**Background**

We sell science toys online to parents of children aged 8 and up. The next kit is a small space rover that the child builds and then drives on sunlight. It has a drill on its nose that turns as it drives, and an astronaut at the controls. Most returns in this range come from pieces broken in the post, joints that fall apart, and toys that don't run on the first sunny day.

**Goals**

- Drive at 50 mm/s or more on a smooth table in clear sun, with the sun anywhere from overhead down to 30 degrees above the horizon.
- Keep driving when either the front or the rear wheels lose their grip.
- Let the child see how the motion reaches the wheels.
- Go together by hand, without tools, glue or screws.

**Constraints**

- Volume: 100,000 a year.
- Built size: at most 185 mm long, 95 mm wide and 100 mm high, in every position of its moving parts.
- Mass: at most 120 g.
- Supply: 2 V and 0.2 W in full sun. The range's other power sources must plug in instead, through their keyed two-pole plug of 2.0 mm pitch (JST PH).
- A child's hand: 30 N down on the body behind the driver, 10 N down on the drill's tip, 8 N down on the solar panel.
- Environment: dry, indoors or on a patio; may be left on a windowsill at 50 °C.
- Packing: unbuilt, in our 300 x 235 x 65 mm carton.
- Standards: EN 71 and EN IEC 62115.
- The maker is a toy manufacturer with plastics, metal, wood and printing departments, and regular suppliers of sheet, wire, castings, turned parts, textiles, motors and electronics.

The designer's answer:

**How little the sun gives**

Power decides most of this rover, so I start there. The supply is 2 V and 0.2 W, which is 100 mA. A small brushed solar motor takes 60 mA at 6,000 rpm and gives about 0.05 mN m. At the 120 g limit the rover weighs 1.18 N. If a tenth of that is drag, the wheels need 0.12 N at a 14 mm radius, or 1.65 mN m together.

A silicon panel of 41.5 x 38 mm catches about 1.6 W of full sun, so 0.2 W asks for 13 % efficiency, which is ordinary. The free deck behind the driver is only about 21 x 31 mm. A panel there would give some 41 mA, too little for the motor. The panel therefore stands on an arm behind the tail.

Should it tilt? With the sun at 30 degrees, a level panel gets half the light, 50 mA, and the motor starves. Tilted 45 degrees it is 15 degrees off the sun and keeps 97 % of the full light. So the panel tilts 45 degrees each way. Its arm is 28 mm long, as on one of 20 mm the driver would shade it from a low sun ahead. The arm swings 50 degrees; at 60 the tray would all but touch his helmet.

**From 6,000 rpm to a walk**

At least 50 mm/s on 28 mm wheels means 34 rpm or more, so motor to wheel may be 176:1 at most. I use an 8:28 crown stage and three 10:40 spur stages, 224:1 to a main shaft. The outer gears then step up 24:13, which makes 121:1 to the wheels. They turn at 49 rpm and the rover runs at 72 mm/s.

At 60 % efficiency the main shaft has 0.05 x 224 x 0.6 = 6.7 mN m. The wheels ask 1.65 x 24/13 = 3.0 mN m of it, and the rest covers the drill and the outer gears' friction. A worm would save stages, but a single-start plastic worm passes only about 30 %. That leaves 3.4 mN m, which is no margin.

The motor lies lengthwise in a cradle of the body, with a stop at each end of its can so that it can't creep out of mesh. The inner gears are acetal, module 0.5, and four of them turn loose on bought 1.5 mm steel dowels. The dowels sit in blind bores of the two body shells, so closing the shells traps the whole train.

The drill takes its motion from the last gear through a 22-tooth take-off gear with a second crown on its face. That gives 40/22 x 20/12 = 3.0 turns per turn of the main shaft, or 81 rpm.

**Gears the child can see**

Driving one axle would be simplest, but the rover must go on when either pair slips, so all four wheels are driven. The main shaft crosses the body midway between the axles, with a large 24-tooth gear on each end. Could that gear drive the wheels directly? The centres are 31.6 mm apart, so it would be 53 mm across and hang 2 mm above the floor. Instead, two 11-tooth idlers lead from it to each wheel, all outside the body. Every path has the same gears, so all four wheels turn the same way at the same speed.

The main shaft is hexagon steel, 2.5 mm across flats. A hexagon makes a poor journal, so only the round hubs of its gears run in bores. Each wheel is one clear polycarbonate moulding with its 13-tooth gear, running on a headed acetal pin. In ABS it would hide that gear and most of the lower idler.

A carrier on each flank holds idlers and wheels. Under 30 N on the deck, 15 mm ahead of its rear edge, a rear wheel takes about 13 N. The wheels touch the floor 7.1 mm outside the carrier, so the pin bends with 92 N mm. Its split shank has a section modulus of about 7.6 mm³ there, which gives 12 MPa. At the deck's rear corner one wheel can take about 24 N, which gives 24 x 7.1 / 7.6 = 22 MPa. Acetal yields at about 65 MPa and carries that easily.

**Pieces that hold by themselves**

At 100,000 a year every plastic piece is injection moulded, with walls mostly 1.2 to 1.5 mm and 0.6 degrees of draft on the deeper faces. Body, deck, carriers and figure are ABS, which is stiff and takes a press fit. The side covers, cowl, visor and wheels are polycarbonate, because they are clear. Gears and snap pins are acetal, for low friction and spring; the wheels' own gears are the exception.

Without glue or screws, fits do the work. Most pegs that only locate are 0.01 mm tight, and a neighbour locks the piece. Pegs that must hold alone bite on four crush ribs, 0.09 mm tight. Long pieces shrink by different amounts, so each cover and carrier is located by one round socket near the main shaft. The other pegs float 0.2 mm each way in slots.

The nose plate and the deck straddle the two shells and keep them shut. The deck's lips lie in grooves of the side covers, the carriers cover the side covers, and the large gears clip on the shaft and keep the carriers on.

The drill is a long lever. With 10 N at its tip, 40 mm ahead of the nose bearing, its shaft sees 400 N mm. A 2.5 mm hexagon has a section modulus of 1.63 mm³, so the stress is about 250 MPa. No plastic bar of that size survives it; drawn C45, which yields above 500 MPa, does. Drawn bar may be 0.06 mm under size, so the pinion's socket and the drill's three crush ribs are 2.41 mm across flats.

The panel's arm clicks over 2.4 mm axles moulded into the deck's fork and the hinge block. Its jaws are 0.09 mm tight and should hold 3 to 5 N mm. The arm and panel weigh about 11 g and act up to 17 mm out, which asks 1.8 N mm. Both jaws open along the arm, away from its middle, so a press on the panel seats them. Moulded stops end both movements.

**Wires, building and repair**

Two thin leads run from the panel through slits in the hinge block, hang in a bight behind the arm, pass a clip on the deck's boom and end in the keyed plug. Its socket sits on a small board in the tail, wired to the motor. There is no switch: shade or the pulled plug stops the rover.

The factory presses the pinions on the motor and the drill shaft, and solders the motor's leads. The child stands the dowels in the right shell, lays in motor, gears, shafts and board, and closes the left shell. Then come nose plate, deck and drill; the right flank, from cover and carrier through idlers and wheels to the large gear; the cross member; and the left flank in the same order. Seat, figure, cowl and side caps follow, and the panel comes last. The barbs of the idler and wheel pins lean 30 degrees, so a firm pull frees them for repair.

**The brief, line by line**

- Speed: 72 mm/s by calculation; to be tested in the sun.
- Sun down to 30 degrees: missed when the rover drives across a low sun. The panel doesn't turn sideways, so it gets half the light there, 50 mA against the motor's 60. The arm needs a swivel between its jaws, a quarter turn each way, and longer leads. How it holds its turn and lets the leads follow has still to be worked out. Driving away from the sun, the panel comes within 15 degrees; to be tested, as low sun is also weaker. Driving toward it, a 20 mm arm would leave the panel in the driver's shade: tilted 45 degrees, its lower edge would lie at 54 mm, where his helmet's shadow reaches 85.5 - 29 x 0.58 = 69 mm. With the 28 mm arm at its rearmost and a tilt of 20 degrees, the lower edge lies at 69.3 mm, above the shadow's 85.5 - 31 x 0.58 = 67.5 mm, and the panel gives 100 x sin 50° = 77 mA; to be tested too.
- Driving on one pair of wheels: all four are driven, but grip isn't shown. A pair with half the weight needs a friction of 0.12 / 0.59 = 0.2. The treads are hard polycarbonate without tyres, so grip on a slick table is to be tested; if they slip, they need tyres.
- Visible drive: rests on the clear wheels and isn't proven yet. The large gears and upper idlers show from the side; the lower idlers and the wheels' own gears lie mostly behind the wheels and show through them. Polycarbonate costs more than ABS. How plainly the gears show through the wheels' ribs, and the teeth's wear, are to be tested.
- No tools, glue or screws: no joint needs them. Closing the shells takes about 4 x 17 = 68 N on their four pegs; to be tested with children of 8.
- Size: met as modelled. 169 mm long with the panel tilted at its rearmost, 82 mm wide, 87 mm high at the helmet. The raised panel reaches 94 mm. With the swivel, a corner of the turned panel can stand 55 mm above the arm's foot, at 43 + 55 = 98 mm. The rover can then be 54 + 92 + 32 = 178 mm long: the drill's tip ahead of the front axle, the tilt axis behind it, and the corner behind that. Both are to be checked on the changed model.
- Mass: estimated at 99 g; to be weighed.
- Supply and plug: met, at 2 V and 60 of the 100 mA running, with a JST PH socket of 2.0 mm pitch.
- 30 N on the body: the wheel pins hold at 22 MPa; deck, pegs and carriers to be tested.
- 10 N on the drill: the shaft holds; the drill's moulding and the nose plate, which takes about 31 N at its bearing, are to be tested.
- 8 N on the panel: I estimate 7 MPa at the boom's root with the load at the panel's middle; to be tested, also at its edges, where a press may lever the jaws off: 8 N at 21 mm puts about 56 N on the tilt stops, which reach only 3 mm. Longer stops or firmer jaws must be worked out before release.
- 50 °C: to be tested. The drill is held only by its crush ribs, and heat loosens them. If it slips off, it needs a neck and clip like the main shaft's.
- Carton: each piece is shallower than 65 mm, the drill being 41 mm across; packing the whole set is to be tried, and the packed carton drop-tested for the post.
- Standards: to be tested; the drill's tip is rounded.

Some weak spots stay open. There is no slip clutch, so a child who twists the drill while holding the wheels can strip teeth; the drill needs a coupling that slips first. Pushing the drill on takes about 27 N and loads the pinion's stop in the right shell to an estimated 31 MPa, against the 42 MPa that ABS bears. A push of 37 N would reach that, so the stop must be thickened. A hard knock pops the panel's arm off; it clicks back on. The leads have only about 2 mm to spare at full forward tilt.

The model that follows doesn't yet have the swivel, the longer tilt stops or firmer jaws, the drill's slipping coupling or the thicker pinion stop, and the release waits for them. Size, jaw grip, the 8 N press and driving in low sun from ahead, behind and both sides are then to be tested.

design.py (build123d, millimetres) builds the pieces and their assembly, and ends with product, the parts list, where each made piece names the folder of its shop programs. Its other words: bodies: what moves as one, the first standing still; joins: how the copies of a body hold; joints: a tree, each at 0 in the pose drawn; stops: copies that meet at the end of a range; couples: gears, screws, belts and cables; rolls: how it runs on the floor; cables: drawn only; order: each copy with the way it comes from, and how far; show: about six seconds of the product at work; along: threaded on before the wire is fixed; yearly: how many are made in a year; spec: the ratings, loads, sizes and flows of such a product; drives: what moves each axis; tools: tool points with their payload. Part 1 of 3:

FILE: design.py
"""Solar drill rover: a push-together kit with one motor, four driven wheels and a turning drill.

x runs across (the rover's left is +x), y toward the tail, z up; the front axle is at y = 0.
Chassis pieces share that origin. Side outlines are (y, z), plans are (x, y).
"""

from math import acos, cos, degrees, pi, radians, sin, sqrt, tan

from build123d import *


# Moulding and fits
WALL = 1.2
DRAFT = 0.6  # degrees; faces up to 3 mm deep go without
SLOPE = tan(radians(DRAFT))
PRESS = 0.01  # a peg is so much larger than a plain socket, about 17 N each; such pegs locate pieces that a barb, lip or neighbour locks
RIB_PRESS, RIB_HIGH, RIB_ARC = 0.09, 0.12, 20  # four crush ribs grip a peg that holds by itself
LIGHT_PRESS = 0.02  # split pins and the motor's shaft, as fitted
ROOM = 0.15  # each side of what is only laid in
PLAY = 0.2  # a journal is so much smaller than its bore
END_PLAY = 0.1
LEAD = 0.3  # lead-in chamfer
PEG_D, PEG_L, SEAT_L = 2.5, 2.8, 3.0
BIG_PEG_D, SMALL_PEG_D = 3.0, 2.0
BOSS_D = 4.8
BARB, BARB_RAMP = 0.3, 0.17  # a pin's catching face leans 30 degrees, so that a firm pull frees it
DIMPLE_D, DIMPLE_DEEP = 1.6, 0.4  # sinks a gate's stub, 0.3 at most, under the face

# Main and drill shaft of drawn hexagon bar (EN 10278 h11, up to 0.06 under size), and the hubs on them
HEX_AF, SHAFT_L, DRILL_SHAFT_L = 2.5, 47.0, 35.0
HEX_CLEAR = 3.8  # the bars pass the shells untouched; only round hubs run in bores
HEX_PLAY, HEX_PRESS = 0.1, 0.09  # a hub that slides on is so much larger than the flats; the drill's ribs and its pinion so much smaller
OUTPUT_HUB_D, OUTPUT_PLAY = 5.0, 0.15
NECK_D, NECK_W, NECK_FROM_END = HEX_AF - 2 * BARB, 1.3, 7.75
FINGER_L, FINGER_W, FINGER_T = 4.6, 1.6, 0.85

# Wheels
WHEEL_D, WHEELBASE = 28.0, 56.0
WHEEL_X, WHEEL_WIDTH = 28.0, 12.8
TREADS, TREAD_HIGH, TREAD_GAP = 6, 0.3, 1.3
WHEEL_BORE, WHEEL_BORE_L, WHEEL_WELL_D, WHEEL_PIN_HEAD_D = 6.0, 6.8, 7.6, 7.2
WHEEL_SHANK_D, WHEEL_SHANK_FLATS, WHEEL_GRIP = 5.0, 3.8, 5.0  # the flats keep the pin's slot upright
WHEEL_PIN_FIN = 2.3  # stands out of the wheel's well, to turn and push the pin by
WHEEL_WEB, WHEEL_COLLAR, WHEEL_COLLAR_D = 8.0, 5.4, 14.0  # from the hub's end to the web, and to the collar that ends its teeth
WHEEL_GATE_R = 3.9
WHEEL_RIB_GAP, WHEEL_RIB_ENDS = 3.4, (17.8, 13.6)

# Outer gear trains
OUTER_MODULE, OUTER_THIN = 0.9, 0.1
LARGE_TEETH, IDLER_TEETH, HUB_TEETH = 24, 11, 13
GEAR_X, GEAR_FACE = 21.7, 3.8
MAIN_AT = (WHEELBASE / 2, 28.6)
UPPER_IDLER_DIP = 14.0  # degrees below the main shaft
IDLER_BORE, IDLER_WELL_D, IDLER_WELL = 4.0, 5.4, 0.9
LARGE_HUB_D, LARGE_DISC_D, LARGE_DOME, LARGE_EYE_D = 5.4, 17.2, 1.0, 4.2

# Reduction gears
INNER_MODULE, INNER_THIN, SHIFT, TAKE_OFF_SHIFT = 0.5, 0.05, 0.3, -0.1
MOTOR_TEETH, CROWN_TEETH, PINION_TEETH, SPUR_TEETH = 8, 28, 10, 40
TAKE_OFF_TEETH, DRILL_CROWN_TEETH, DRILL_PINION_TEETH = 22, 20, 12
SPUR_FACE, SPUR_STEP, FIRST_SPUR_X = 1.6, 2.4, 0.9
GEAR_HUB_D, GEAR_HUB_L, PINION_L = 3.5, 1.5, 2.8
CROWN_TOOTH = (1.05, 0.25, 1.05)  # wide at the root, wide at the tip, high
CROWN_FACE = 1.0
PIN_D, PIN_L = 1.5, 16.0  # ISO 2338 dowel
PIN_BORE, PIN_SEAT = 1.65, 1.55  # in the gears, in the shells
HUB_GATE_R, WEB_GATE_R = 1.3, 5.2  # a crown is gated at the end that its mesh lifts off the boss
TRAIN_ANGLES = (15, -45, 195)  # main shaft to second spur, to first spur, to crown

# Motor, frame size M20
MOTOR_D, MOTOR_FLATS, MOTOR_L, MOTOR_SHAFT_D, MOTOR_SHAFT_L = 10.0, 8.0, 15.0, 1.0, 4.0
MOTOR_TO_CROWN, MOTOR_PINION_L, MOTOR_TAB = 10.0, 3.0, 3.2
MOTOR_STOP_X = INNER_MODULE * (MOTOR_TEETH / 2 + 1 + SHIFT) + 0.45  # the can's end stops keep clear of the pinion's tips
MOTOR_RPM, MOTOR_RATED, MOTOR_STALL, EFFICIENCY = 6000, 0.05e-3, 0.15e-3, 0.6  # N m

# Body shells
BODY_X, BODY_FRONT, BODY_REAR, BODY_LOW, BODY_TOP = 14.4, -8.5, 62.0, 10.0, 44.0
SKIN_X = 15.7  # outside of nose wings, cowl ears and deck skirts
PEG_X = 7.0  # the upright and forward pegs lie on the shells' parting line
SHELL_POSTS = [(2.0, 15.5), (2.5, 27.0), (59.2, 41.2), (59.2, 12.8)]
NOSE_PEGS_Z, COWL_PEG_Y, DECK_PEGS_Y = (32.5, 40.5), -4.0, (17.0, 55.0)
COVER_PEGS = [(0.8, 39.0), (22.5, 34.0), (53.5, 28.5)]
CARRIER_PEGS = [(MAIN_AT[0] + s * y, z) for y, z in ((22.5, 20.4), (7.5, 19.5)) for s in (-1, 1)]  # the first two stand beside the wheels
CARRIER_PEG_D, CARRIER_PEG_L = 4.0, 5.0
COVER_DATUM, CARRIER_DATUM = COVER_PEGS[1], CARRIER_PEGS[2]  # one round socket near the main shaft locates each cover and carrier
PEG_FLOAT = 0.2  # their other pegs float so far each way in slots
SPARE_AT, SPARE_D = (-3.6, 28.5), 4.6  # an empty socket
CAP_AT, CAP_D, CAP_HIGH = (17.0, 39.5), 7.6, 2.9
CAP_SHANK_D, CAP_SEAT, CAP_SLOT = 3.4, 5.0, 1.0  # its split shank and the socket in the shell

# Socket board and JST PH connector
BOARD_W, BOARD_H, BOARD_T, BOARD_Y, BOARD_Z = 22.0, 9.0, 1.0, 58.2, 33.8
SOCKET_Z, SOCKET_SIZE, SOCKET_WELL, PH_PITCH = 32.5, (5.9, 4.5, 6.0), (4.9, 3.5, 4.8), 2.0
PH_ROW = -0.55  # the pins of a JST B2B-PH-K stand so far off the middle of its body, toward the keyway
PIN_ROW = BOARD_Z - SOCKET_Z + PH_ROW  # on the board
PLUG_GRIP, LEAD_D = 2.0, 0.8
MOTOR_PADS = [(-6.0, -1.8), (-6.0, 1.8)]
LEAD_GUIDE = (33.0, 38.0)

# Nose plate and cross member
NOSE_Y, NOSE_BACK, NOSE_TOP, NOSE_HALF = -12.7, -9.7, 46.2, 11.7
NOSE_CHIN, NOSE_CHIN_BACK = 31.0, 24.8
BAR_AT, BAR_D, BAR_X, BAR_PEG_D = (-7.6, 16.0), 6.0, 17.2, 3.5

# Side covers and carriers
DECK_NOTCH_Y, DECK_NOTCH_H = (44.0, 50.5), 2.3  # a slot between cover and deck
COVER_X, COVER_T, COVER_BEVEL, RELIEF = 15.75, 1.85, 0.7, 0.45
COVER_OUTLINE = [(-9.7, 43.2), (7.0, 43.8), (9.8, 38.6), (25.4, 38.6), (25.4, 44.9), (63.5, 44.9), (64.0, 42.0), (65.5, 39.5),
                 (65.5, 35.6), (64.5, 35.0), (64.5, 30.2), (65.5, 29.6), (65.2, 25.0), (62.0, 21.8), (56.0, 21.8), (53.0, 24.0),
                 (3.0, 24.0), (-2.0, 19.6), (-6.2, 19.6), (-8.3, 22.0), (-6.6, 25.6), (-4.6, 27.0), (-4.6, 30.0), (-9.7, 32.8)]
COVER_NOTCHES = [(-10.0, -5.2, 42.6), (*DECK_NOTCH_Y, 44.2)]  # in its top edge: from y, to y, down to z
HEX_WINDOW_AT, HEX_WINDOW_AF = (4.8, 32.3), 4.0
CARRIER_X, CARRIER_FACE = 17.7, 21.6
CARRIER_HALF = [(7.0, 31.0), (24.7, 27.0), (28.5, 20.5), (28.0, 9.3), (11.0, 9.3), (5.5, 15.5)]  # from the main shaft's y
CARRIER_BOSS_D = 13.6
CARRIER_ROUND = 0.5  # inside, where its rim meets its plate
IDLER_SHANK_D, SNAP_GRIP, SNAP_TIP, SNAP_SLOT = 3.0, 2.6, 1.2, 1.1  # split ends of the idler and wheel pins

# Drill: (radius, distance ahead of the blades' rear edge)
DRILL_Y, DRILL_Z, DRILL_L, BLADES = -14.5, 36.0, 39.5, 8
BLADE_OUTLINE = [(16.8, 0), (17.7, 4.8), (20.6, 7.3), (20.6, 8.3), (12.0, 15.7), (7.5, 19.5)]
BLADE_T, BLADE_PARTING, SPINDLE_D, DRILL_JOURNAL_D, DRILL_JOURNAL_L = 1.4, 7.8, 4.4, 5.2, 3.0
RING_R, RING_LIFT, RING_FROM, RING_TO = 10.6, 1.3, 9.4, 19.8
SCOOP_R, SCOOP_FROM, SCOOP_TO = 5.3, 19.5, 30.5
FLIGHT_R, FLIGHT_TO, FLIGHT_ARC = 15.3, 13.3, 135
DRILL_PINION_Y, DRILL_SLEEVE_D, DRILL_SLEEVE_L = 7.5, 4.8, 2.8
DRILL_RIB_W, DRILL_RIB_L = 0.25, 2.6  # three crush ribs hold the drill on its shaft

# Cowl: half plans at their heights
COWL_Z, COWL_WALL, COWL_OPEN_Y, COWL_END = 46.3, 1.5, 12.4, 26.6
COWL_PLANS = {COWL_Z: [(3.5, -12.6), (12.6, -8.6), (14.7, 3.5), (SKIN_X, 8.0), (SKIN_X, 30)],
              50.5: [(3.3, -12.2), (11.5, -8.4), (13.5, 3.5), (14.1, 8.0), (14.1, 30)],
              54.5: [(3.0, -11.2), (9.6, -7.8), (11.8, 3.5), (12.2, 8.0), (12.2, 30)]}
COWL_SKYLINE = [(-14, 50.9), (0, 53.3), (6, 54.1), (13, 54.3), (18, 48.4), (25.4, 48.4), (COWL_END, 46.9)]
HUMP_PLANS = {50.6: [(4.8, -10.8), (6.7, -4.0), (7.6, 3.0), (7.6, COWL_OPEN_Y)], 62.5: [(3.9, -7.2), (4.7, -2.0), (5.2, 3.0), (5.2, 10.4)]}
HUMP_SKYLINE = [(-12, 57.6), (-8.3, 59.0), (-5.0, 59.7), (-2.3, 60.6), (2, 61.6), (6, 62.0), (13, 61.2)]
HUMP_GROOVE_AT, HUMP_GROOVE_W = (-4.0, 57.7), 3.4
POD_PLANS = {52.4: [(10.6, -2.0), (11.6, 11.7)], 57.8: [(9.6, 0.0), (10.2, 11.0)]}
COWL_EAR_LOW, COWL_RELIEF, COWL_PROW_Y, COWL_ROUND = 35.2, 0.4, -13.1, 0.7
COWL_PANELS = [[(4.6, 51.6), (6.6, 53.1), (10.0, 53.1), (10.6, 52.4), (6.9, 52.3), (5.6, 51.2)],  # brow over the port
               [(6.4, 50.4), (7.3, 51.6), (10.9, 51.7), (12.6, 49.0), (11.2, 47.2), (7.2, 47.2)],  # port
               [(5.0, 50.6), (5.6, 50.5), (6.2, 48.2), (5.6, 48.5)], [(-6.6, 50.0), (-5.6, 50.8), (-4.4, 50.2), (-4.2, 47.4), (-6.2, 47.2)],  # slots
               [(-4.0, 51.6), (0.0, 52.3), (4.0, 52.8), (4.0, 52.3), (0.0, 51.8), (-4.0, 51.1)]]  # seam under the rim
HUMP_PANELS = [[(-0.6, 58.4), (-0.6, 60.0), (4.4, 60.9), (5.0, 58.6)], [(6.2, 58.6), (5.6, 60.9), (8.8, 60.7), (9.6, 58.6)]]
POD_INTAKE, POD_FRAME = (7.3, 8.7, 54.4, 56.6), (6.9, 9.2, 53.8, 57.1)
HUMP_SEAM = (7.4, 7.9, 61.5)  # from y, to y, floor
BROW_PANEL, BROW_BOSS = [(2.0, 52.9), (3.3, 54.2), (2.7, 57.5)], [(1.0, 53.9), (1.9, 54.8), (1.6, 55.8)]

# Deck, panel arm and tray
DECK_TOP, DECK_FRONT, DECK_SHOULDER, DECK_TONGUE_X = 47.6, 13.0, 26.9, 12.6
DECK_LIP, DECK_LIPS_Y = 0.6, [(28.0, 43.0), (51.5, 61.0)]  # lie in grooves of the side covers
DECK_RIBS = [(1.5, 40.0, BODY_REAR - WALL), (3.9, 40.0, BODY_REAR - WALL), (6.7, 18.8, 53.2), (7.0, 56.8, BODY_REAR - WALL)]  # x, from y, to y
SEAT_PEGS_Y = (23.0, 34.0)
HOOK_AT, HOOK_W, HOOK_T, HOOK_BARB, HOOK_CATCH_Z = (5.0, 33.5), 3.0, 1.0, 0.45, 45.6  # the seat's hooks
TILT_AT, ARM_L, ARM_LEAN, ARM_SWING, TILT_SWING = (91.63, 68.13), 28.0, 27.0, 50.0, 45.0
ARM_W, ARM_T, ARM_FOOT_R, ARM_SLEEVE_L = 4.8, 3.8, 2.2, 9.5
FORK_GAP, MOUNT_W = 5.0, 8.8
BOOM_ROOT_W, BOOM_TAPER_Y, BOOM_LOW, BOOM_WALL, CHEEK_HIGH = 16.0, 73.0, 39.4, 1.5, 1.6
BACKREST_L, BACKREST_T = 6.4, 2.7  # the arm's rear stop
AXLE_D = 2.4  # moulded across the deck's fork and the hinge block's
JAW_PRESS, JAW_THROAT, JAW_SLOT, JAW_L = 0.09, 2.0, 1.1, 4.4  # the arm's jaws click over the axles and hold 3 to 5 N mm
BLOCK_W, BLOCK_L, BLOCK_LOW, BLOCK_T = 22.4, 22.0, 2.2, 2.1
BLOCK_WINDOW, BEAK_L = 2.6, 3.0  # its axle is moulded through the window; two beaks of the arm end its tilt
LUG_X, LUG_L, LUG_DROP = 8.4, 5.8, 3.0
BLOCK_PEGS = (15.0, 16.0)  # spacing
TRAY_W, TRAY_L, TRAY_H, TRAY_SHIFT = 44.2, 41.0, 3.9, 0.6
TRAY_TAB_W, TRAY_TAB_H, TRAY_BARB, PANEL_ROOM = 12.2, 1.4, 0.6, 0.2
PANEL_W, PANEL_L, PANEL_T, PANEL_CELLS = 41.5, 38.0, 2.4, 4
LEADS_AT, PLUG_WINDOW = (-1.5, 9.0), (6.4, 7.0)  # the plug passes the tray's window
LEAD_SLIT, LEAD_SLIT_L, LEAD_CLIP_AT = 0.7, 2.0, (-6.5, 77.5)  # slits in hinge block and boom grip the leads and open away from their pull
LEAD_BIGHT_AT, LEAD_BIGHT_DIP = (16.0, 11.0), 45.0  # the leads' slack for the panel's tilt: up the arm and behind it, and their slope there

# Seat and astronaut
SEAT_TOP, SEAT_X, SEAT_FRONT, SEAT_REAR, BACK_TOP = 51.3, 9.8, 12.8, 39.3, 69.5
ARMREST_X, ARMREST_TOP, CONSOLE_TOP = 12.0, 54.5, 57.3
GRIP_AT, GRIP_D = (7.3, 15.7), 3.1
LEAN = 5.0
HIP_AT, LEG_PEGS = (34.4, 56.6), [(-3.3, 27.5), (3.3, 27.5)]
NECK_Z, SHOULDER, SHOULDER_PAD_X = 69.5, (8.3, 33.7, 65.0), 6.9
ELBOW, WRIST, HAND_D, HAND_H = (8.6, 24.8, 61.1), (7.7, 18.0, 61.1), 5.7, 4.2
TORSO_PLANS = {55.5: [(2.2, 28.0), (5.9, 28.7), (7.0, 35.6), (5.9, 37.4)],
               65.5: [(2.2, 28.9), (5.6, 29.6), (6.6, 35.4), (5.6, 37.2)],
               67.6: [(2.0, 29.8), (5.0, 30.5), (6.4, 35.3), (5.4, 37.15)],
               68.8: [(1.8, 31.4), (4.2, 32.0), (5.9, 35.0), (5.0, 37.0)]}
TORSO_WEB = 63.0  # between the neck's socket and the hips'
TORSO_ROOM = {55.5: [(4.6, 29.7), (5.5, 35.8)], 65.5: [(3.9, 30.4), (4.4, 35.6)], 66.8: [(3.3, 31.4), (4.2, 35.5)]}
HELMET_R, HELMET_BACK, HELMET_BORE, HELMET_CUT, HELMET_AT = 8.6, 9.8, 12.6, 3.0, (35.1, 78.1)
VISOR_R, VISOR_RIM, VISOR_DOME, EYE_X = 8.1, 1.1, 3.7, 3.3
CHIN_FLAT = 6.4  # from the face plate's centre; keeps its gate's stub off the visor

UP, DOWN, LEFT, RIGHT, AFT, AHEAD = (0, 0, 1), (0, 0, -1), (1, 0, 0), (-1, 0, 0), (0, 1, 0), (0, -1, 0)


def polar(radius, angle, origin=(0, 0)):
    return origin[0] + radius * cos(radians(angle)), origin[1] + radius * sin(radians(angle))


def outer_centres(teeth, other):
    return OUTER_MODULE * (teeth + other) / 2


def inner_centres(teeth, other, shifts=0.0):
    return INNER_MODULE * ((teeth + other) / 2 + shifts)


def crown_root(pinion_teeth):
    """From a pinion's axis to the face that the crown's teeth stand on."""
    return INNER_MODULE * (pinion_teeth / 2 + SHIFT + 1.25)


def outer_train():
    """Centres of the rear upper idler, lower idler and wheel."""
    upper, wheel = polar(outer_centres(LARGE_TEETH, IDLER_TEETH), -UPPER_IDLER_DIP, MAIN_AT), (WHEELBASE, WHEEL_D / 2)
    line = Vector(*wheel) - Vector(*upper)
    a, b = outer_centres(IDLER_TEETH, IDLER_TEETH), outer_centres(IDLER_TEETH, HUB_TEETH)
    corner = degrees(acos((a * a + line.length**2 - b * b) / (2 * a * line.length)))
    return upper, polar(a, Vector(1, 0).get_signed_angle(line, Vector(UP)) - corner, upper), wheel


# Places that follow from the sizes
TRAINS = {"front": [(WHEELBASE - y, z) for y, z in outer_train()], "rear": list(outer_train())}
STAGE = inner_centres(PINION_TEETH, SPUR_TEETH)
SECOND_AT = polar(STAGE, TRAIN_ANGLES[0], MAIN_AT)
FIRST_AT = polar(STAGE, TRAIN_ANGLES[1], SECOND_AT)
CROWN_AT = polar(STAGE, TRAIN_ANGLES[2], FIRST_AT)
TAKE_OFF_AT = (MAIN_AT[0] - sqrt(inner_centres(SPUR_TEETH, TAKE_OFF_TEETH, TAKE_OFF_SHIFT - SHIFT) ** 2 - (DRILL_Z - MAIN_AT[1]) ** 2), DRILL_Z)
SECOND_SPUR_X, OUTPUT_X = FIRST_SPUR_X + SPUR_STEP, FIRST_SPUR_X + 2 * SPUR_STEP
CROWN_X, TAKE_OFF_X = -crown_root(MOTOR_TEETH), crown_root(DRILL_PINION_TEETH)
CROWN_L, TAKE_OFF_L = FIRST_SPUR_X + SPUR_FACE + 0.4 - CROWN_X, OUTPUT_X + SPUR_FACE + 0.3 - TAKE_OFF_X
GEAR_SPANS = {CROWN_AT: (CROWN_X - WALL - GEAR_HUB_L, CROWN_X + CROWN_L),
              FIRST_AT: (FIRST_SPUR_X - GEAR_HUB_L, FIRST_SPUR_X + SPUR_FACE + PINION_L),
              SECOND_AT: (SECOND_SPUR_X - GEAR_HUB_L, SECOND_SPUR_X + SPUR_FACE + PINION_L),
              TAKE_OFF_AT: (0, TAKE_OFF_X + TAKE_OFF_L)}
MOTOR_Y, MOTOR_Z = CROWN_AT[0] - MOTOR_TO_CROWN, CROWN_AT[1]
REDUCTION = CROWN_TEETH / MOTOR_TEETH * (SPUR_TEETH / PINION_TEETH) ** 3
INSIDE_X = BODY_X - WALL
DRILL_SHAFT_Y = DRILL_PINION_Y + PINION_L - WALL - DRILL_SHAFT_L
FOOT_AT = polar(ARM_L, 270 - ARM_LEAN, TILT_AT)
FORK_FRONT, FRONT_STOP = [polar(up, 90 + ARM_SWING - ARM_LEAN, polar(ARM_FOOT_R, 180 + ARM_SWING - ARM_LEAN, FOOT_AT)) for up in (3.3, JAW_L + 1)]
BACKREST_FOOT = (FOOT_AT[0] + ARM_FOOT_R / cos(radians(ARM_LEAN)), FOOT_AT[1])
BACKREST_TOP = polar(BACKREST_L, 90 - ARM_LEAN, polar(ARM_FOOT_R, -ARM_LEAN, FOOT_AT))
BACKREST = [BACKREST_FOOT, BACKREST_TOP, polar(BACKREST_T - 0.3, -ARM_LEAN - 10, BACKREST_TOP), (BACKREST_FOOT[0] + BACKREST_T, FOOT_AT[1])]
TRAY_Z = TILT_AT[1] + BLOCK_LOW + BLOCK_T
TRAY_EDGE, TRAY_LIP = PANEL_L / 2 + PANEL_ROOM, WALL + PANEL_T + ROOM


def side_view(x):
    """Sketch plane for (y, z) outlines; it extrudes toward the left."""
    return Plane.YZ.offset(x)


def front_view(y):
    """Sketch plane for (x, z) outlines; it extrudes toward the nose."""
    return Plane.XZ.offset(-y)


def plan(z):
    return Plane.XY.offset(z)


def outline(plane, points, radius=0):
    with BuildSketch(plane) as sketch:
        Polygon(*points, align=None)
        if radius:
            fillet(sketch.vertices(), radius)
    return sketch.sketch


def patch(plane, u0, u1, v0, v1, radius=0):
    return outline(plane, [(u0, v0), (u1, v0), (u1, v1), (u0, v1)], radius)


def both_sides(half):
    return [*half, *[(-u, v) for u, v in reversed(half)]]


def inset(points, by):
    """The polygon with every side moved inward."""
    ring = [Vector(*p) for p in points]
    turn = 1 if sum(a.cross(b).Z for a, b in zip(ring, ring[1:] + ring[:1])) > 0 else -1
    normals = [Vector(UP).cross(b - a).normalized() * turn for a, b in zip(ring, ring[1:] + ring[:1])]
    moved = [p + (m + n) * (by / (1 + m.dot(n))) for p, m, n in zip(ring, normals[-1:] + normals, normals)]
    return [(p.X, p.Y) for p in moved]


def drafted(plane, points, height, draft=DRAFT):
    """Sections for a loft that narrows as it leaves the plane."""
    return [outline(plane, points), outline(plane.offset(height), inset(points, abs(height) * tan(radians(draft))))]


def corners(u0, u1, v0, v1):
    return [(u0, v0), (u1, v0), (u1, v1), (u0, v1)]


def tiers(plans, wall=0):
    return [outline(plan(z), inset(both_sides(half), wall)) for z, half in plans.items()]


def turned(at, way, profile):
    """A round feature: profile is (radius, distance along way)."""
    face = Face(Wire.make_polygon([(r, 0, h) for r, h in [(0, profile[0][1]), *profile, (0, profile[-1][1])]]))
    return Solid.revolve(face, 360, Axis.Z).moved(Plane(at, z_dir=way).location)


def rod(at, way, d, length):
    return turned(at, way, [(d / 2, 0), (d / 2, length)])


def boss(at, way, d, length, slope=SLOPE):
    """Drafted, d across at its far end."""
    return turned(at, way, [(d / 2 + length * slope, 0), (d / 2, length)])


def peg(at, way, d=PEG_D, length=PEG_L):
    r = (d + PRESS) / 2
    return turned(at, way, [(r, -0.2), (r, length - LEAD), (r - LEAD, length)])


def socket(at, way, d=PEG_D, depth=SEAT_L, lead=LEAD):
    """Straight where it grips its peg, drafted beyond."""
    beyond = [(d / 2 - (depth - SEAT_L) * 2 * SLOPE, depth)] if depth > SEAT_L + LEAD else []
    return turned(at, way, [(d / 2 + lead, 0), (d / 2, lead), (d / 2, SEAT_L if beyond else depth), *beyond])


def slotted_socket(at, way, d=PEG_D, depth=SEAT_L, slope=0.0):
    """Opens at the shell's flank, d high at its far end. It holds its peg up and down, and leaves it free along the rover."""
    mouth = d + 2 * (depth - LEAD) * slope
    rings = ((0, mouth + 2 * LEAD), (LEAD, mouth), (depth, d))
    with BuildPart() as slot:
        for deep, wide in rings:
            with BuildSketch(side_view(BODY_X + way[0] * deep)):
                with Locations(at):
                    SlotCenterToCenter(2 * PEG_FLOAT, wide)
        loft(ruled=True)
    return slot.part


def ribbed_socket(at, way, d=PEG_D, depth=SEAT_L, lead=LEAD):
    """Only its four narrow ribs touch the peg. They crush, which keeps the boss round them under 20 MPa."""
    r = (d + PRESS - RIB_PRESS) / 2
    flute = Solid.revolve(patch(Plane.XZ, r - 0.2, r + RIB_HIGH, 0, min(depth, SEAT_L)).face(), 90 - RIB_ARC, Axis.Z)
    flutes = [flute.rotate(Axis.Z, 90 * k + RIB_ARC / 2).moved(Plane(at, z_dir=way).location) for k in range(4)]
    return socket(at, way, 2 * r, depth, lead).fuse(*flutes)


def bore(at, way, d, depth, lead=0.15, slope=0.0):
    """A running or locating hole, d across at its far end."""
    r = d / 2 + (depth - lead) * slope
    return turned(at, way, [(r + lead, 0), (r, lead), (d / 2, depth)])


def dimple(at, way):
    """A gate lies in its floor."""
    return turned(at, way, [(DIMPLE_D / 2, 0), (DIMPLE_D / 2 - DIMPLE_DEEP / 2, DIMPLE_DEEP)])


def hexagon(plane, across_flats, at=(0, 0), turn=0):
    with BuildSketch(plane) as sketch:
        with Locations(at):
            RegularPolygon(across_flats / 2, 6, major_radius=False, rotation=turn)
    return sketch.sketch


def shaft_clip(z):
    """Two fingers, hanging from z, whose barbs drop into the shaft's neck; a pull of about 45 N frees them."""
    flat, tip = (HEX_AF + HEX_PLAY) / 2, z - FINGER_L
    catch = tip + NECK_W - 2 * ROOM
    side = [(flat, z), (flat + FINGER_T, z), (flat + FINGER_T, tip), (flat, tip), (NECK_D / 2, tip + 0.55), (NECK_D / 2, catch - 0.12), (flat, catch)]
    with BuildPart() as fingers:
        extrude(outline(side_view(0), side), FINGER_W / 2, both=True)
        mirror(about=Plane.XZ)
    return fingers.part


def barbed_shank(d, grip, slope=0.0):
    """Hangs from z = 0 and catches behind a wall of that grip. Its owner splits it.

    Each barb is the bore's own arc, moved out along x, so a leg that gives way by BARB clears the bore all round.
    """
    r, crest = d / 2, grip + BARB_RAMP
    rings = [(0, r + LIGHT_PRESS / 2, grip), (BARB, r, crest), (BARB, r, crest + 0.15), (0, r - 0.12, grip + SNAP_TIP)]
    with BuildPart() as shank:
        loft([Face(Wire.make_circle(radius, Plane((out, 0, -depth)))) for out, radius, depth in rings], ruled=True)
        split(bisect_by=Plane.YZ)
        mirror(about=Plane.YZ)
        add(turned((0, 0, 0), DOWN, [(r + LIGHT_PRESS / 2 + grip * slope, 0), (r + LIGHT_PRESS / 2, grip)]))
    return shank.part


def snap_slot(low, high):
    """Section of the slot between two legs, round at its ends."""
    return patch(Plane.XZ, -SNAP_SLOT / 2, SNAP_SLOT / 2, low, high, SNAP_SLOT / 2 - 0.05)


def lead_slits(z, x, y):
    """Two slits that open toward the tail."""
    with BuildSketch(plan(z)) as slits:
        with Locations((x - PH_PITCH / 2, y + LEAD_SLIT_L), (x + PH_PITCH / 2, y + LEAD_SLIT_L)):
            SlotCenterToCenter(2 * LEAD_SLIT_L, LEAD_SLIT, rotation=90)
    return slits.sketch


def teeth(z, module, count, thin, shift=0, shrink=0, blunt=False):
    """Outline of a 20 degree involute gear at height z; one tooth points along +x."""
    pitch, pressure = module * count / 2, radians(20)
    base, tip, root = pitch * cos(pressure), pitch + module * (1 + shift) - shrink, pitch - module * (1.25 - shift) - shrink
    thick = module * (pi / 2 + 2 * shift * tan(pressure)) - thin - 2 * shrink

    def half(r):
        roll = acos(min(base / r, 1))
        return degrees(thick / (2 * pitch) + tan(pressure) - pressure - tan(roll) + roll)

    low, top = max(base, root), tip - 0.1 * module * blunt
    with BuildSketch(plan(z)) as sketch:
        with BuildLine():
            for a in [360 * k / count for k in range(count)]:
                for s in (-1, 1):
                    ThreePointArc(*[polar(r, a + s * half(r)) for r in (low, (low + top) / 2, top)])
                    if low > root:
                        Line(polar(root, a + s * half(low)), polar(low, a + s * half(low)))
                ThreePointArc(polar(top, a - half(top)), polar(tip, a), polar(top, a + half(top)))
                ThreePointArc(polar(root, a + half(low)), polar(root, a + 180 / count), polar(root, a + 360 / count - half(low)))
        make_face()
    return sketch.sketch


def pinion_teeth(z, count=PINION_TEETH):
    return teeth(z, INNER_MODULE, count, INNER_THIN, SHIFT)


def spur_teeth(z):
    return teeth(z, INNER_MODULE, SPUR_TEETH, INNER_THIN, -SHIFT)


def crown(count):
    """A disc under z = 0 with a ring of face teeth on it."""
    root, tip, high = CROWN_TOOTH
    radius = INNER_MODULE * count / 2
    with BuildPart() as tooth:
        extrude(outline(side_view(radius - 0.1), [(-root / 2, 0), (root / 2, 0), (tip / 2, high), (-tip / 2, high)]), CROWN_FACE)
    with BuildPart() as disc:
        add(rod((0, 0, 0), DOWN, 2 * (radius + CROWN_FACE), WALL))
        with PolarLocations(0, count):
            add(tooth.part)
    return disc.part


# Drive, all of it

def make_motor():
    with BuildPart() as can:
        add(rod((0, 0, 0), DOWN, MOTOR_D, MOTOR_L))
        Box(MOTOR_FLATS, MOTOR_D, 2 * MOTOR_L, mode=Mode.INTERSECT)
        add(rod((0, 0, 0), UP, 4, 0.6))
        with Locations((0, MOTOR_TAB, -MOTOR_L - 0.75), (0, -MOTOR_TAB, -MOTOR_L - 0.75)):
            Box(1.4, 0.3, 1.5)  # solder tabs
        add(rod((0, 0, -1.5), DOWN, 6.6, MOTOR_L - 3.5), mode=Mode.SUBTRACT)
        add(rod((0, 0, 1), DOWN, MOTOR_SHAFT_D + 0.05, MOTOR_L + 0.5), mode=Mode.SUBTRACT)
    return can.part


def make_motor_rotor():
    with BuildPart() as rotor:
        add(rod((0, 0, MOTOR_SHAFT_L), DOWN, MOTOR_SHAFT_D, MOTOR_SHAFT_L + MOTOR_L - 0.6))
        add(rod((0, 0, -1.6), DOWN, 6.2, MOTOR_L - 3.7))
    return rotor.part


def make_motor_pinion():
    with BuildPart() as gear:
        extrude(pinion_teeth(0, MOTOR_TEETH), MOTOR_PINION_L)
        add(bore((0, 0, 0), UP, MOTOR_SHAFT_D - LIGHT_PRESS, MOTOR_PINION_L), mode=Mode.SUBTRACT)
    return gear.part


def make_crown_gear():
    low = -WALL - GEAR_HUB_L
    with BuildPart() as gear:
        add(crown(CROWN_TEETH))
        extrude(pinion_teeth(0), CROWN_L)
        add(rod((0, 0, 0), DOWN, GEAR_HUB_D, -low))  # thrust shoulder
        add(bore((0, 0, low), UP, PIN_BORE, CROWN_L - low), mode=Mode.SUBTRACT)
        add(dimple((HUB_GATE_R, 0, CROWN_L), DOWN), mode=Mode.SUBTRACT)
    return gear.part


def make_compound_gear():
    with BuildPart() as gear:
        extrude(spur_teeth(0), SPUR_FACE)
        extrude(pinion_teeth(SPUR_FACE), PINION_L)
        add(rod((0, 0, 0), DOWN, GEAR_HUB_D, GEAR_HUB_L))
        add(bore((0, 0, -GEAR_HUB_L), UP, PIN_BORE, GEAR_HUB_L + SPUR_FACE + PINION_L), mode=Mode.SUBTRACT)
        add(dimple((HUB_GATE_R, 0, -GEAR_HUB_L), UP), mode=Mode.SUBTRACT)
    return gear.part


def make_output_gear():
    """Its round hub runs in the left shell and the main shaft slides through it; a boss and a rib of the shells keep it in mesh."""
    hub = BODY_X - END_PLAY - OUTPUT_X
    rings = ((0, 2 * LEAD), (LEAD, 0), (SEAT_L, 0), (hub, 2 * (hub - SEAT_L) * SLOPE))
    with BuildPart() as gear:
        extrude(spur_teeth(0), SPUR_FACE)
        add(boss((0, 0, 0), UP, OUTPUT_HUB_D, hub))
        chamfer(gear.edges().group_by(Axis.Z)[-1], 0.2)
        loft([hexagon(plan(z), HEX_AF + HEX_PLAY + wider) for z, wider in rings], ruled=True, mode=Mode.SUBTRACT)
        add(dimple((WEB_GATE_R, 0, 0), UP), mode=Mode.SUBTRACT)
    return gear.part


def make_take_off_gear():
    with BuildPart() as gear:
        add(crown(DRILL_CROWN_TEETH))
        extrude(teeth(-WALL, INNER_MODULE, TAKE_OFF_TEETH, INNER_THIN, TAKE_OFF_SHIFT), WALL - TAKE_OFF_L)
        add(boss((0, 0, 0), UP, GEAR_HUB_D, TAKE_OFF_X))
        revolve(outline(Plane.XZ, corners(GEAR_HUB_D / 2 + 0.2, 3.8, -TAKE_OFF_L, -WALL)), Axis.Z, mode=Mode.SUBTRACT)  # cored
        add(bore((0, 0, TAKE_OFF_X), DOWN, PIN_BORE, TAKE_OFF_X + TAKE_OFF_L), mode=Mode.SUBTRACT)
        add(dimple((HUB_GATE_R, 0, TAKE_OFF_X), DOWN), mode=Mode.SUBTRACT)
    return gear.part


def make_drill_pinion():
    """Comes pressed on its shaft, which stops on the floor of the socket."""
    rings = ((-DRILL_SLEEVE_L, 2 * LEAD), (LEAD - DRILL_SLEEVE_L, HEX_PRESS), (PINION_L - WALL - SEAT_L, 0), (PINION_L - WALL, 0))
    with BuildPart() as gear:
        extrude(pinion_teeth(0, DRILL_PINION_TEETH), PINION_L)
        add(rod((0, 0, 0), DOWN, DRILL_SLEEVE_D, DRILL_SLEEVE_L))
        loft([hexagon(plan(z), HEX_AF - HEX_PRESS + wider) for z, wider in rings], ruled=True, mode=Mode.SUBTRACT)
        add(dimple((0, 0, PINION_L), DOWN), mode=Mode.SUBTRACT)
    return gear.part


def hexagon_bar(length, necked):
    corner = HEX_AF / sqrt(3)
    neck = [(corner + LEAD, NECK_FROM_END), (NECK_D / 2, NECK_FROM_END), (NECK_D / 2, NECK_FROM_END + NECK_W), (corner + LEAD, NECK_FROM_END + NECK_W)]
    half = [(corner - 2 * LEAD, 0), (corner + LEAD, 3 * LEAD), *neck * necked]
    with BuildPart() as bar:
        extrude(hexagon(plan(0), HEX_AF), length)
        add(turned((0, 0, 0), UP, [*half, *[(r, length - z) for r, z in reversed(half)]]), mode=Mode.INTERSECT)
    return bar.part


def make_shaft():
    return hexagon_bar(SHAFT_L, necked=True)


def make_drill_shaft():
    return hexagon_bar(DRILL_SHAFT_L, necked=False)


def make_gear_pin():
    with BuildPart() as pin:
        Cylinder(PIN_D / 2, PIN_L, align=(Align.CENTER, Align.CENTER, Align.MIN))
        chamfer(pin.edges().filter_by(GeomType.CIRCLE), PIN_D / 10)
    return pin.part


# Electrics

def make_socket_board():
    with BuildPart() as board:
        with BuildSketch():
            Rectangle(BOARD_W, BOARD_H)
            with Locations(*[(s * PH_PITCH / 2, PIN_ROW) for s in (-1, 1)]):
                Circle(0.75 / 2, mode=Mode.SUBTRACT)
            with Locations(*MOTOR_PADS):
                Circle(0.6 / 2, mode=Mode.SUBTRACT)
        extrude(amount=BOARD_T)
    return board.part


def make_socket():
    _, deep, high = SOCKET_WELL
    with BuildPart() as header:
        Box(*SOCKET_SIZE, align=(Align.CENTER, Align.CENTER, Align.MIN))
        with Locations((0, 0, SOCKET_SIZE[2] - high / 2)):
            Box(*SOCKET_WELL, mode=Mode.SUBTRACT)
            with Locations((0, -deep / 2, 0)):
                Box(1.2, 2, high, mode=Mode.SUBTRACT)  # keyway
        with GridLocations(PH_PITCH, 0, 2, 1):
            with Locations((0, PH_ROW, 0.8)):
                Box(0.5, 0.5, 8.4)
    return header.part


def make_plug():
    wide, deep, high = SOCKET_WELL
    with BuildPart() as plug:
        Box(wide + 0.04, deep + 0.04, high, align=(Align.CENTER, Align.CENTER, Align.MAX))
        Box(SOCKET_SIZE[0] - 0.1, SOCKET_SIZE[1], PLUG_GRIP, align=(Align.CENTER, Align.CENTER, Align.MIN))
        with Locations((0, -deep / 2, -high / 2)):
            Box(1.0, 1.0, high)  # key
        with GridLocations(PH_PITCH, 0, 2, 1):
            with Locations((0, PH_ROW, -high)):
                Box(0.5, 0.5, 7.8, mode=Mode.SUBTRACT)
            with Locations((0, 0, PLUG_GRIP)):
                Box(1.3, 1.6, 3, mode=Mode.SUBTRACT)
    return plug.part


def make_solar_panel():
    with BuildPart() as panel:
        extrude(patch(plan(0), -PANEL_W / 2, PANEL_W / 2, -PANEL_L / 2, PANEL_L / 2, 0.5), PANEL_T)
        with Locations((0, 0, PANEL_T)):
            with GridLocations(0, (PANEL_L - 2) / PANEL_CELLS, 1, PANEL_CELLS - 1):
                Box(PANEL_W - 3, 0.5, 0.2, mode=Mode.SUBTRACT)  # gaps between the cells
            with GridLocations((PANEL_W - 2) / PANEL_CELLS, 0, PANEL_CELLS - 1, 1):
                Box(0.5, PANEL_L - 3, 0.2, mode=Mode.SUBTRACT)
        with Locations((LEADS_AT[0], LEADS_AT[1] - TRAY_SHIFT, 0)):
            with GridLocations(PH_PITCH, 0, 2, 1):
                Cylinder(0.7, 0.8)  # solder pads
    return panel.part


# Body

BODY_OUTLINE = [(BODY_FRONT, BODY_TOP), (BODY_FRONT, 21.0), (-4.0, 19.0), (-4.0, 12.5), (-1.5, BODY_LOW),
                (BODY_REAR - 1, BODY_LOW), (BODY_REAR, BODY_LOW + 1), (BODY_REAR, BODY_TOP)]


def rib(y0, y1, z0, z1, to_x):
    """Sections of a rib that stands on the shell's wall, with the given size at its free edge."""
    return drafted(side_view(to_x), corners(y0, y1, z0, z1), INSIDE_X + 0.1 - to_x, -DRAFT)


def shell(side):
    """Half of the gearbox body, built toward +x. The right half carries the sockets and the motor's stops."""
    floor, roof = BODY_LOW + WALL / 2, BODY_TOP - WALL / 2
    with BuildPart() as half:
        loft([drafted(side_view(PEG_X), BODY_OUTLINE, -PEG_X)[1], *drafted(side_view(PEG_X), BODY_OUTLINE, BODY_X - PEG_X)], ruled=True)
        loft(drafted(side_view(0), inset(BODY_OUTLINE, WALL), INSIDE_X), ruled=True, mode=Mode.SUBTRACT)

        # Motor cradle
        motor_rear = MOTOR_Y - MOTOR_L
        loft(rib(motor_rear + 2, motor_rear + 2 + WALL, floor, MOTOR_Z + 6.4, 0), ruled=True)
        loft(rib(MOTOR_Y - 3 - WALL, MOTOR_Y - 3, floor, MOTOR_Z + (6.4 if side < 0 else -1.2), 0), ruled=True)
        with BuildSketch(front_view(MOTOR_Y)):
            with Locations((0, MOTOR_Z)):
                Circle((MOTOR_D + END_PLAY) / 2)
                Rectangle(MOTOR_FLATS + END_PLAY, 2 * MOTOR_D, mode=Mode.INTERSECT)
        extrude(amount=MOTOR_L, mode=Mode.SUBTRACT)
        if side < 0:
            for y in (motor_rear - END_PLAY - WALL, MOTOR_Y + END_PLAY):
                loft(rib(y, y + WALL, floor, MOTOR_Z + 2, MOTOR_STOP_X), ruled=True)

        # Bearing and end stop of the drill pinion
        loft(rib(DRILL_PINION_Y - 1.9, DRILL_PINION_Y - END_PLAY, DRILL_Z - DRILL_SLEEVE_D / 2 - 1.4, roof, 0), ruled=True)
        add(rod((0, DRILL_PINION_Y + 1, DRILL_Z), AHEAD, DRILL_SLEEVE_D + PLAY, 4), mode=Mode.SUBTRACT)
        add(rod((0, BODY_FRONT - 1, DRILL_Z), AFT, HEX_CLEAR, 3), mode=Mode.SUBTRACT)
        if side < 0:
            stop_y = DRILL_PINION_Y + PINION_L + 2 * END_PLAY
            loft(rib(stop_y, TAKE_OFF_AT[0] - 1.2, DRILL_Z - 0.6, DRILL_Z + 0.6, END_PLAY), ruled=True)
            loft(rib(LEAD_GUIDE[0] - 0.5, LEAD_GUIDE[0] + 0.5, LEAD_GUIDE[1] - 2.5, roof, 5), ruled=True)
            extrude(patch(side_view(5), LEAD_GUIDE[0] - 1, LEAD_GUIDE[0] + 1, LEAD_GUIDE[1] - 1.2, LEAD_GUIDE[1] + 1.2), 3, mode=Mode.SUBTRACT)

        # Slot for the board
        board_low = BOARD_Z - BOARD_H / 2 - ROOM
        loft(rib(BOARD_Y - WALL, BODY_REAR - WALL / 2, board_low - 1, board_low + BOARD_H + 1.3, BOARD_W / 2 - 1.5), ruled=True)
        slot = patch(side_view(BOARD_W / 2 + ROOM), BOARD_Y - ROOM, BOARD_Y + BOARD_T + ROOM, board_low, board_low + BOARD_H + 2 * ROOM)
        extrude(slot, -2, mode=Mode.SUBTRACT)
        extrude(patch(side_view(0), BODY_REAR - 2, BODY_REAR + 1, SOCKET_Z - SOCKET_SIZE[1] / 2 - ROOM, SOCKET_Z + SOCKET_SIZE[1] / 2 + ROOM),
                SOCKET_SIZE[0] / 2 + ROOM, mode=Mode.SUBTRACT)

        # Bosses of the gear pins
        for at, (low, high) in GEAR_SPANS.items():
            end = side * (high if side > 0 else low) + END_PLAY
            add(boss((INSIDE_X, *at), RIGHT, GEAR_HUB_D, INSIDE_X - end))
            depth = (PIN_L - high + low) / 2 - END_PLAY
            add(bore((end, *at), LEFT, PIN_SEAT, depth + END_PLAY, LEAD, SLOPE), mode=Mode.SUBTRACT)

        # The output gear runs in a boss of the left half, and a rib of the right half keeps it there
        if side > 0:
            end = OUTPUT_X + SPUR_FACE + END_PLAY
            add(boss((INSIDE_X, *MAIN_AT), RIGHT, OUTPUT_HUB_D + 2 * WALL, INSIDE_X - end))
            add(bore((end, *MAIN_AT), LEFT, OUTPUT_HUB_D + OUTPUT_PLAY, BODY_X - end, LEAD, SLOPE), mode=Mode.SUBTRACT)
        else:
            y, z = MAIN_AT[0] - HEX_CLEAR / 2 - LEAD, MAIN_AT[1]
            loft(rib(y - WALL, y, z - 1.4, z + 2.4, END_PLAY - OUTPUT_X), ruled=True)
            add(rod((BODY_X, *MAIN_AT), RIGHT, HEX_CLEAR, WALL), mode=Mode.SUBTRACT)

        # Posts that join the halves until nose wings and deck skirts straddle them
        for at in SHELL_POSTS:
            add(boss((INSIDE_X, *at), RIGHT, 3.6 if side > 0 else BOSS_D - 0.4, INSIDE_X))
            if side > 0:
                add(peg((0, *at), RIGHT))
            else:
                add(socket((0, *at), LEFT, depth=6.5), mode=Mode.SUBTRACT)
                add(bore((BODY_X, *at), RIGHT, 2.1, 6.5, slope=2 * SLOPE), mode=Mode.SUBTRACT)

        # Sockets for cover and cap, and the spare one; pegs for carrier, nose plate, cowl and deck
        loft(rib(CAP_AT[0] - 2.5, CAP_AT[0] + 2.5, CAP_AT[1], roof, BODY_X - CAP_SEAT), ruled=True)
        add(boss((INSIDE_X, *CAP_AT), RIGHT, CAP_SHANK_D + 2.2, CAP_SEAT - WALL))
        add(bore((BODY_X, *CAP_AT), RIGHT, CAP_SHANK_D, CAP_SEAT, LEAD, SLOPE), mode=Mode.SUBTRACT)
        for at, d in [*[(at, PEG_D) for at in COVER_PEGS], (SPARE_AT, BIG_PEG_D)]:
            add(rod((INSIDE_X, *at), RIGHT, d + 2.2, 1.8))
            add(socket((BODY_X, *at), RIGHT, d) if at in (COVER_DATUM, SPARE_AT) else slotted_socket(at, RIGHT), mode=Mode.SUBTRACT)
        for at in CARRIER_PEGS:  # tapered like their sockets, and tight only near the root
            rings = [((CARRIER_PEG_D + fit) / 2 - h * SLOPE, h) for fit, h in ((PRESS, 0), (PRESS, PEG_L), (-LIGHT_PRESS, CARRIER_PEG_L - LEAD), (-2 * LEAD, CARRIER_PEG_L))]
            add(turned((BODY_X, *at), LEFT, rings))
            add(bore((BODY_X + CARRIER_PEG_L, *at), RIGHT, CARRIER_PEG_D - 2 * WALL, CARRIER_PEG_L - WALL, slope=SLOPE), mode=Mode.SUBTRACT)  # cored
        for z in NOSE_PEGS_Z:
            add(peg((PEG_X, BODY_FRONT, z), AHEAD))
        for y in (COWL_PEG_Y, *DECK_PEGS_Y):
            add(peg((PEG_X, y, BODY_TOP), UP, length=2.2))
        if side < 0:
            mirror(about=Plane.YZ, mode=Mode.REPLACE)
    return half.part


def make_left_shell():
    return shell(1)


def make_right_shell():
    return shell(-1)


def wing_openings(side):
    """Over the spare socket, and for the cover's front peg, which locks the nose plate on."""
    y, z = COVER_PEGS[0]
    with BuildPart() as openings:
        add(rod((side * BODY_X, *SPARE_AT), (side, 0, 0), SPARE_D, 4))
        extrude(patch(side_view(side * BODY_X), y - 1.6, y + 1.6, z - 1.6, z + 2.2), side * 4)
    return openings.part

def make_nose_plate():
    wing_in, wing_end, foot = BODY_X + 0.05, 7.0, BAR_AT[1] + 2.3
    back, face = corners(-SKIN_X, SKIN_X, NOSE_CHIN_BACK, NOSE_TOP), corners(-NOSE_HALF, NOSE_HALF, NOSE_CHIN, NOSE_TOP - 0.05)
    with BuildPart() as nose:
        loft([outline(front_view(NOSE_BACK), back), outline(front_view(NOSE_Y), face)], ruled=True)
        extrude(patch(front_view(NOSE_BACK), -SKIN_X, SKIN_X, foot, NOSE_TOP), NOSE_BACK - BODY_FRONT)
        room = corners(-SKIN_X + 2.7, SKIN_X - 2.7, NOSE_CHIN_BACK + 3, NOSE_TOP - WALL)
        loft([outline(front_view(BODY_FRONT), room), outline(front_view(NOSE_BACK), room),
              patch(front_view(NOSE_Y + WALL), -NOSE_HALF + 1.1, NOSE_HALF - 1.1, NOSE_CHIN + 0.5, NOSE_TOP - WALL)], ruled=True, mode=Mode.SUBTRACT)

        # Wings round the body's corners
        with BuildPart():
            wing = [(wing_in, foot), (SKIN_X, foot), (SKIN_X, NOSE_TOP), (NOSE_HALF, NOSE_TOP), (NOSE_HALF, NOSE_TOP - WALL), (wing_in, NOSE_TOP - WALL)]
            loft(drafted(front_view(BODY_FRONT), wing, BODY_FRONT - wing_end), ruled=True)  # its top flange reaches under the cowl
            with BuildSketch(side_view(0)):
                Polygon((BODY_FRONT, BAR_AT[1] + BAR_D / 2 + 0.1), (-3.0, 20.0), (0.5, 26.0), (1.0, 34.0), (wing_end, 37.5), (wing_end, 43.0), (4.7, NOSE_TOP),
                        (BODY_FRONT, NOSE_TOP), align=None)
                fillet(vertices().group_by(Axis.Y)[-1].sort_by(Axis.X)[-1], 2.0)
            extrude(amount=2 * SKIN_X, mode=Mode.INTERSECT)
            add(wing_openings(1), mode=Mode.SUBTRACT)
            mirror(about=Plane.YZ)

        # Sunk panels in the corners, ribs, gussets and sockets
        corner = (NOSE_BACK - NOSE_Y) / (SKIN_X - NOSE_HALF)
        for s in (-1, 1):
            loft([patch(side_view(s * x), NOSE_Y - 1, NOSE_Y + (x - NOSE_HALF) * corner + RELIEF, low, NOSE_TOP - 1.4) for x, low in ((12.6, 31.8), (15.0, 28.8))],
                 ruled=True, mode=Mode.SUBTRACT)
            extrude(outline(side_view(s * 5.2), [(NOSE_Y + 0.1, NOSE_TOP - 0.8), (NOSE_Y - 0.6, NOSE_TOP - 1.4), (NOSE_Y - 0.6, NOSE_CHIN - 0.2),
                                                 (NOSE_BACK, NOSE_CHIN_BACK - 1.4), (NOSE_BACK, NOSE_CHIN_BACK + 0.2), (NOSE_Y + 0.1, NOSE_CHIN)]), 0.5, both=True)
            extrude(outline(side_view(s * 10.0), [(NOSE_BACK, 26.0), (NOSE_BACK - 1.5, 23.5), (NOSE_BACK - 1.5, foot), (NOSE_BACK, foot)]), 0.5, both=True)
            for z in NOSE_PEGS_Z:
                add(rod((s * PEG_X, BODY_FRONT, z), AHEAD, BOSS_D, BODY_FRONT - NOSE_Y - WALL))
                add(socket((s * PEG_X, BODY_FRONT, z), AHEAD), mode=Mode.SUBTRACT)

        # Bearing of the drill, and the seat of the cross member
        high = NOSE_Y - DRILL_Y - 2 * END_PLAY
        add(turned((0, NOSE_Y, DRILL_Z), AHEAD, [(3.9, 0), (3.9, high - 0.2), (3.7, high)]))
        add(bore((0, NOSE_Y - high, DRILL_Z), AFT, DRILL_JOURNAL_D + PLAY, high + WALL, LEAD), mode=Mode.SUBTRACT)
        add(rod((-BAR_X, *BAR_AT), LEFT, BAR_D + 0.1, 2 * BAR_X), mode=Mode.SUBTRACT)
    return nose.part


def make_cross_member():
    neck = BAR_X - 1.6
    with BuildPart() as bar:
        add(turned((0, 0, 0), LEFT, [(BAR_D / 2 - 0.3, -BAR_X), (BAR_D / 2 - 0.3, -neck), (BAR_D / 2, 0.3 - neck),
                                     (BAR_D / 2, neck - 0.3), (BAR_D / 2 - 0.3, neck), (BAR_D / 2 - 0.3, BAR_X)]))
        for s in (-1, 1):
            add(peg((s * BAR_X, 0, 0), (s, 0, 0), BAR_PEG_D))
            loft(drafted(front_view(BAR_D / 2), corners(s * 0.6, s * (BAR_X - WALL), -1.5, 1.5), BAR_D - 1.6, 2), ruled=True, mode=Mode.SUBTRACT)  # cored
    return bar.part


def backrest_column():
    """All that the arm's rear stop fills, seen from above."""
    with BuildPart() as column:
        loft(drafted(plan(FOOT_AT[1]), corners(-FORK_GAP / 2 - 0.05, FORK_GAP / 2 + 0.05, FOOT_AT[0], BACKREST[2][0] + 1), BACKREST_L), ruled=True)
    return column.part


def boom():
    """A tapered channel as deep as the deck and its heel, which leans on the shells' rear wall; it ends in the arm's fork."""
    (foot_y, level), half, heel = FOOT_AT, MOUNT_W / 2, BODY_REAR + 0.05
    tail, cheek = BACKREST[-1][0], level + CHEEK_HIGH
    half_plan = [(BOOM_ROOT_W / 2, BODY_REAR - WALL / 2), (BOOM_ROOT_W / 2, heel + 1), (half, BOOM_TAPER_Y), (half, BACKREST_FOOT[0]), (FORK_GAP / 2, tail)]
    side = [(BODY_REAR - WALL / 2, DECK_TOP), (BODY_REAR, DECK_TOP), FORK_FRONT, (foot_y, cheek), (tail + 1, cheek), (tail + 1, level),
            (BACKREST_FOOT[0], BOOM_LOW), (heel + 0.04, BOOM_LOW), (heel, level), (heel, BODY_TOP + 0.05), (BODY_REAR - WALL / 2, BODY_TOP + 0.05)]
    gap = corners(-FORK_GAP / 2, FORK_GAP / 2, FORK_FRONT[0], BACKREST_FOOT[0])
    hollow = inset(both_sides([(BOOM_ROOT_W / 2 + 0.3, heel), (half, BOOM_TAPER_Y), (half, FORK_FRONT[0])]), BOOM_WALL)
    with BuildPart() as part:
        loft([drafted(plan(level), both_sides(half_plan), BOOM_LOW - level)[1], *drafted(plan(level), both_sides(half_plan), DECK_TOP - level)], ruled=True)
        extrude(outline(side_view(0), side), BOOM_ROOT_W, both=True, mode=Mode.INTERSECT)
        with BuildPart(mode=Mode.SUBTRACT):
            loft(drafted(plan(BOOM_LOW), hollow, DECK_TOP - BOOM_LOW), ruled=True)
            extrude(outline(side_view(0), [(BODY_REAR, BOOM_LOW), (BODY_REAR, DECK_TOP - BOOM_WALL), (FORK_FRONT[0], FORK_FRONT[1] - BOOM_WALL), (FORK_FRONT[0], BOOM_LOW)]),
                    BOOM_ROOT_W, both=True, mode=Mode.INTERSECT)
        loft(drafted(plan(level), gap, BOOM_LOW - level, -DRAFT), ruled=True, mode=Mode.SUBTRACT)
        extrude(outline(side_view(0), [(FORK_FRONT[0], level), BACKREST_FOOT, BACKREST_TOP, (FORK_FRONT[0], BACKREST_TOP[1])]), FORK_GAP / 2, both=True, mode=Mode.SUBTRACT)
        with BuildPart():
            extrude(outline(side_view(0), BACKREST), MOUNT_W, both=True)
            add(backrest_column(), mode=Mode.INTERSECT)
        y, z = FRONT_STOP  # meets the arm above its jaws
        extrude(outline(side_view(0), [FORK_FRONT, FRONT_STOP, (y - 1, z), (y - 2.5, FORK_FRONT[1])]), 1.0, both=True)
        add(rod((-half + WALL, *FOOT_AT), LEFT, AXLE_D, MOUNT_W - 2 * WALL))

        # Clip for the panel's leads
        x, y = LEAD_CLIP_AT
        extrude(patch(plan(level), x - PH_PITCH - 0.4, 0.6 - half, y - 2, y + LEAD_SLIT_L, 0.4), -BOOM_WALL)
        extrude(lead_slits(level, x, y), -BOOM_WALL, mode=Mode.SUBTRACT)
    return part.part
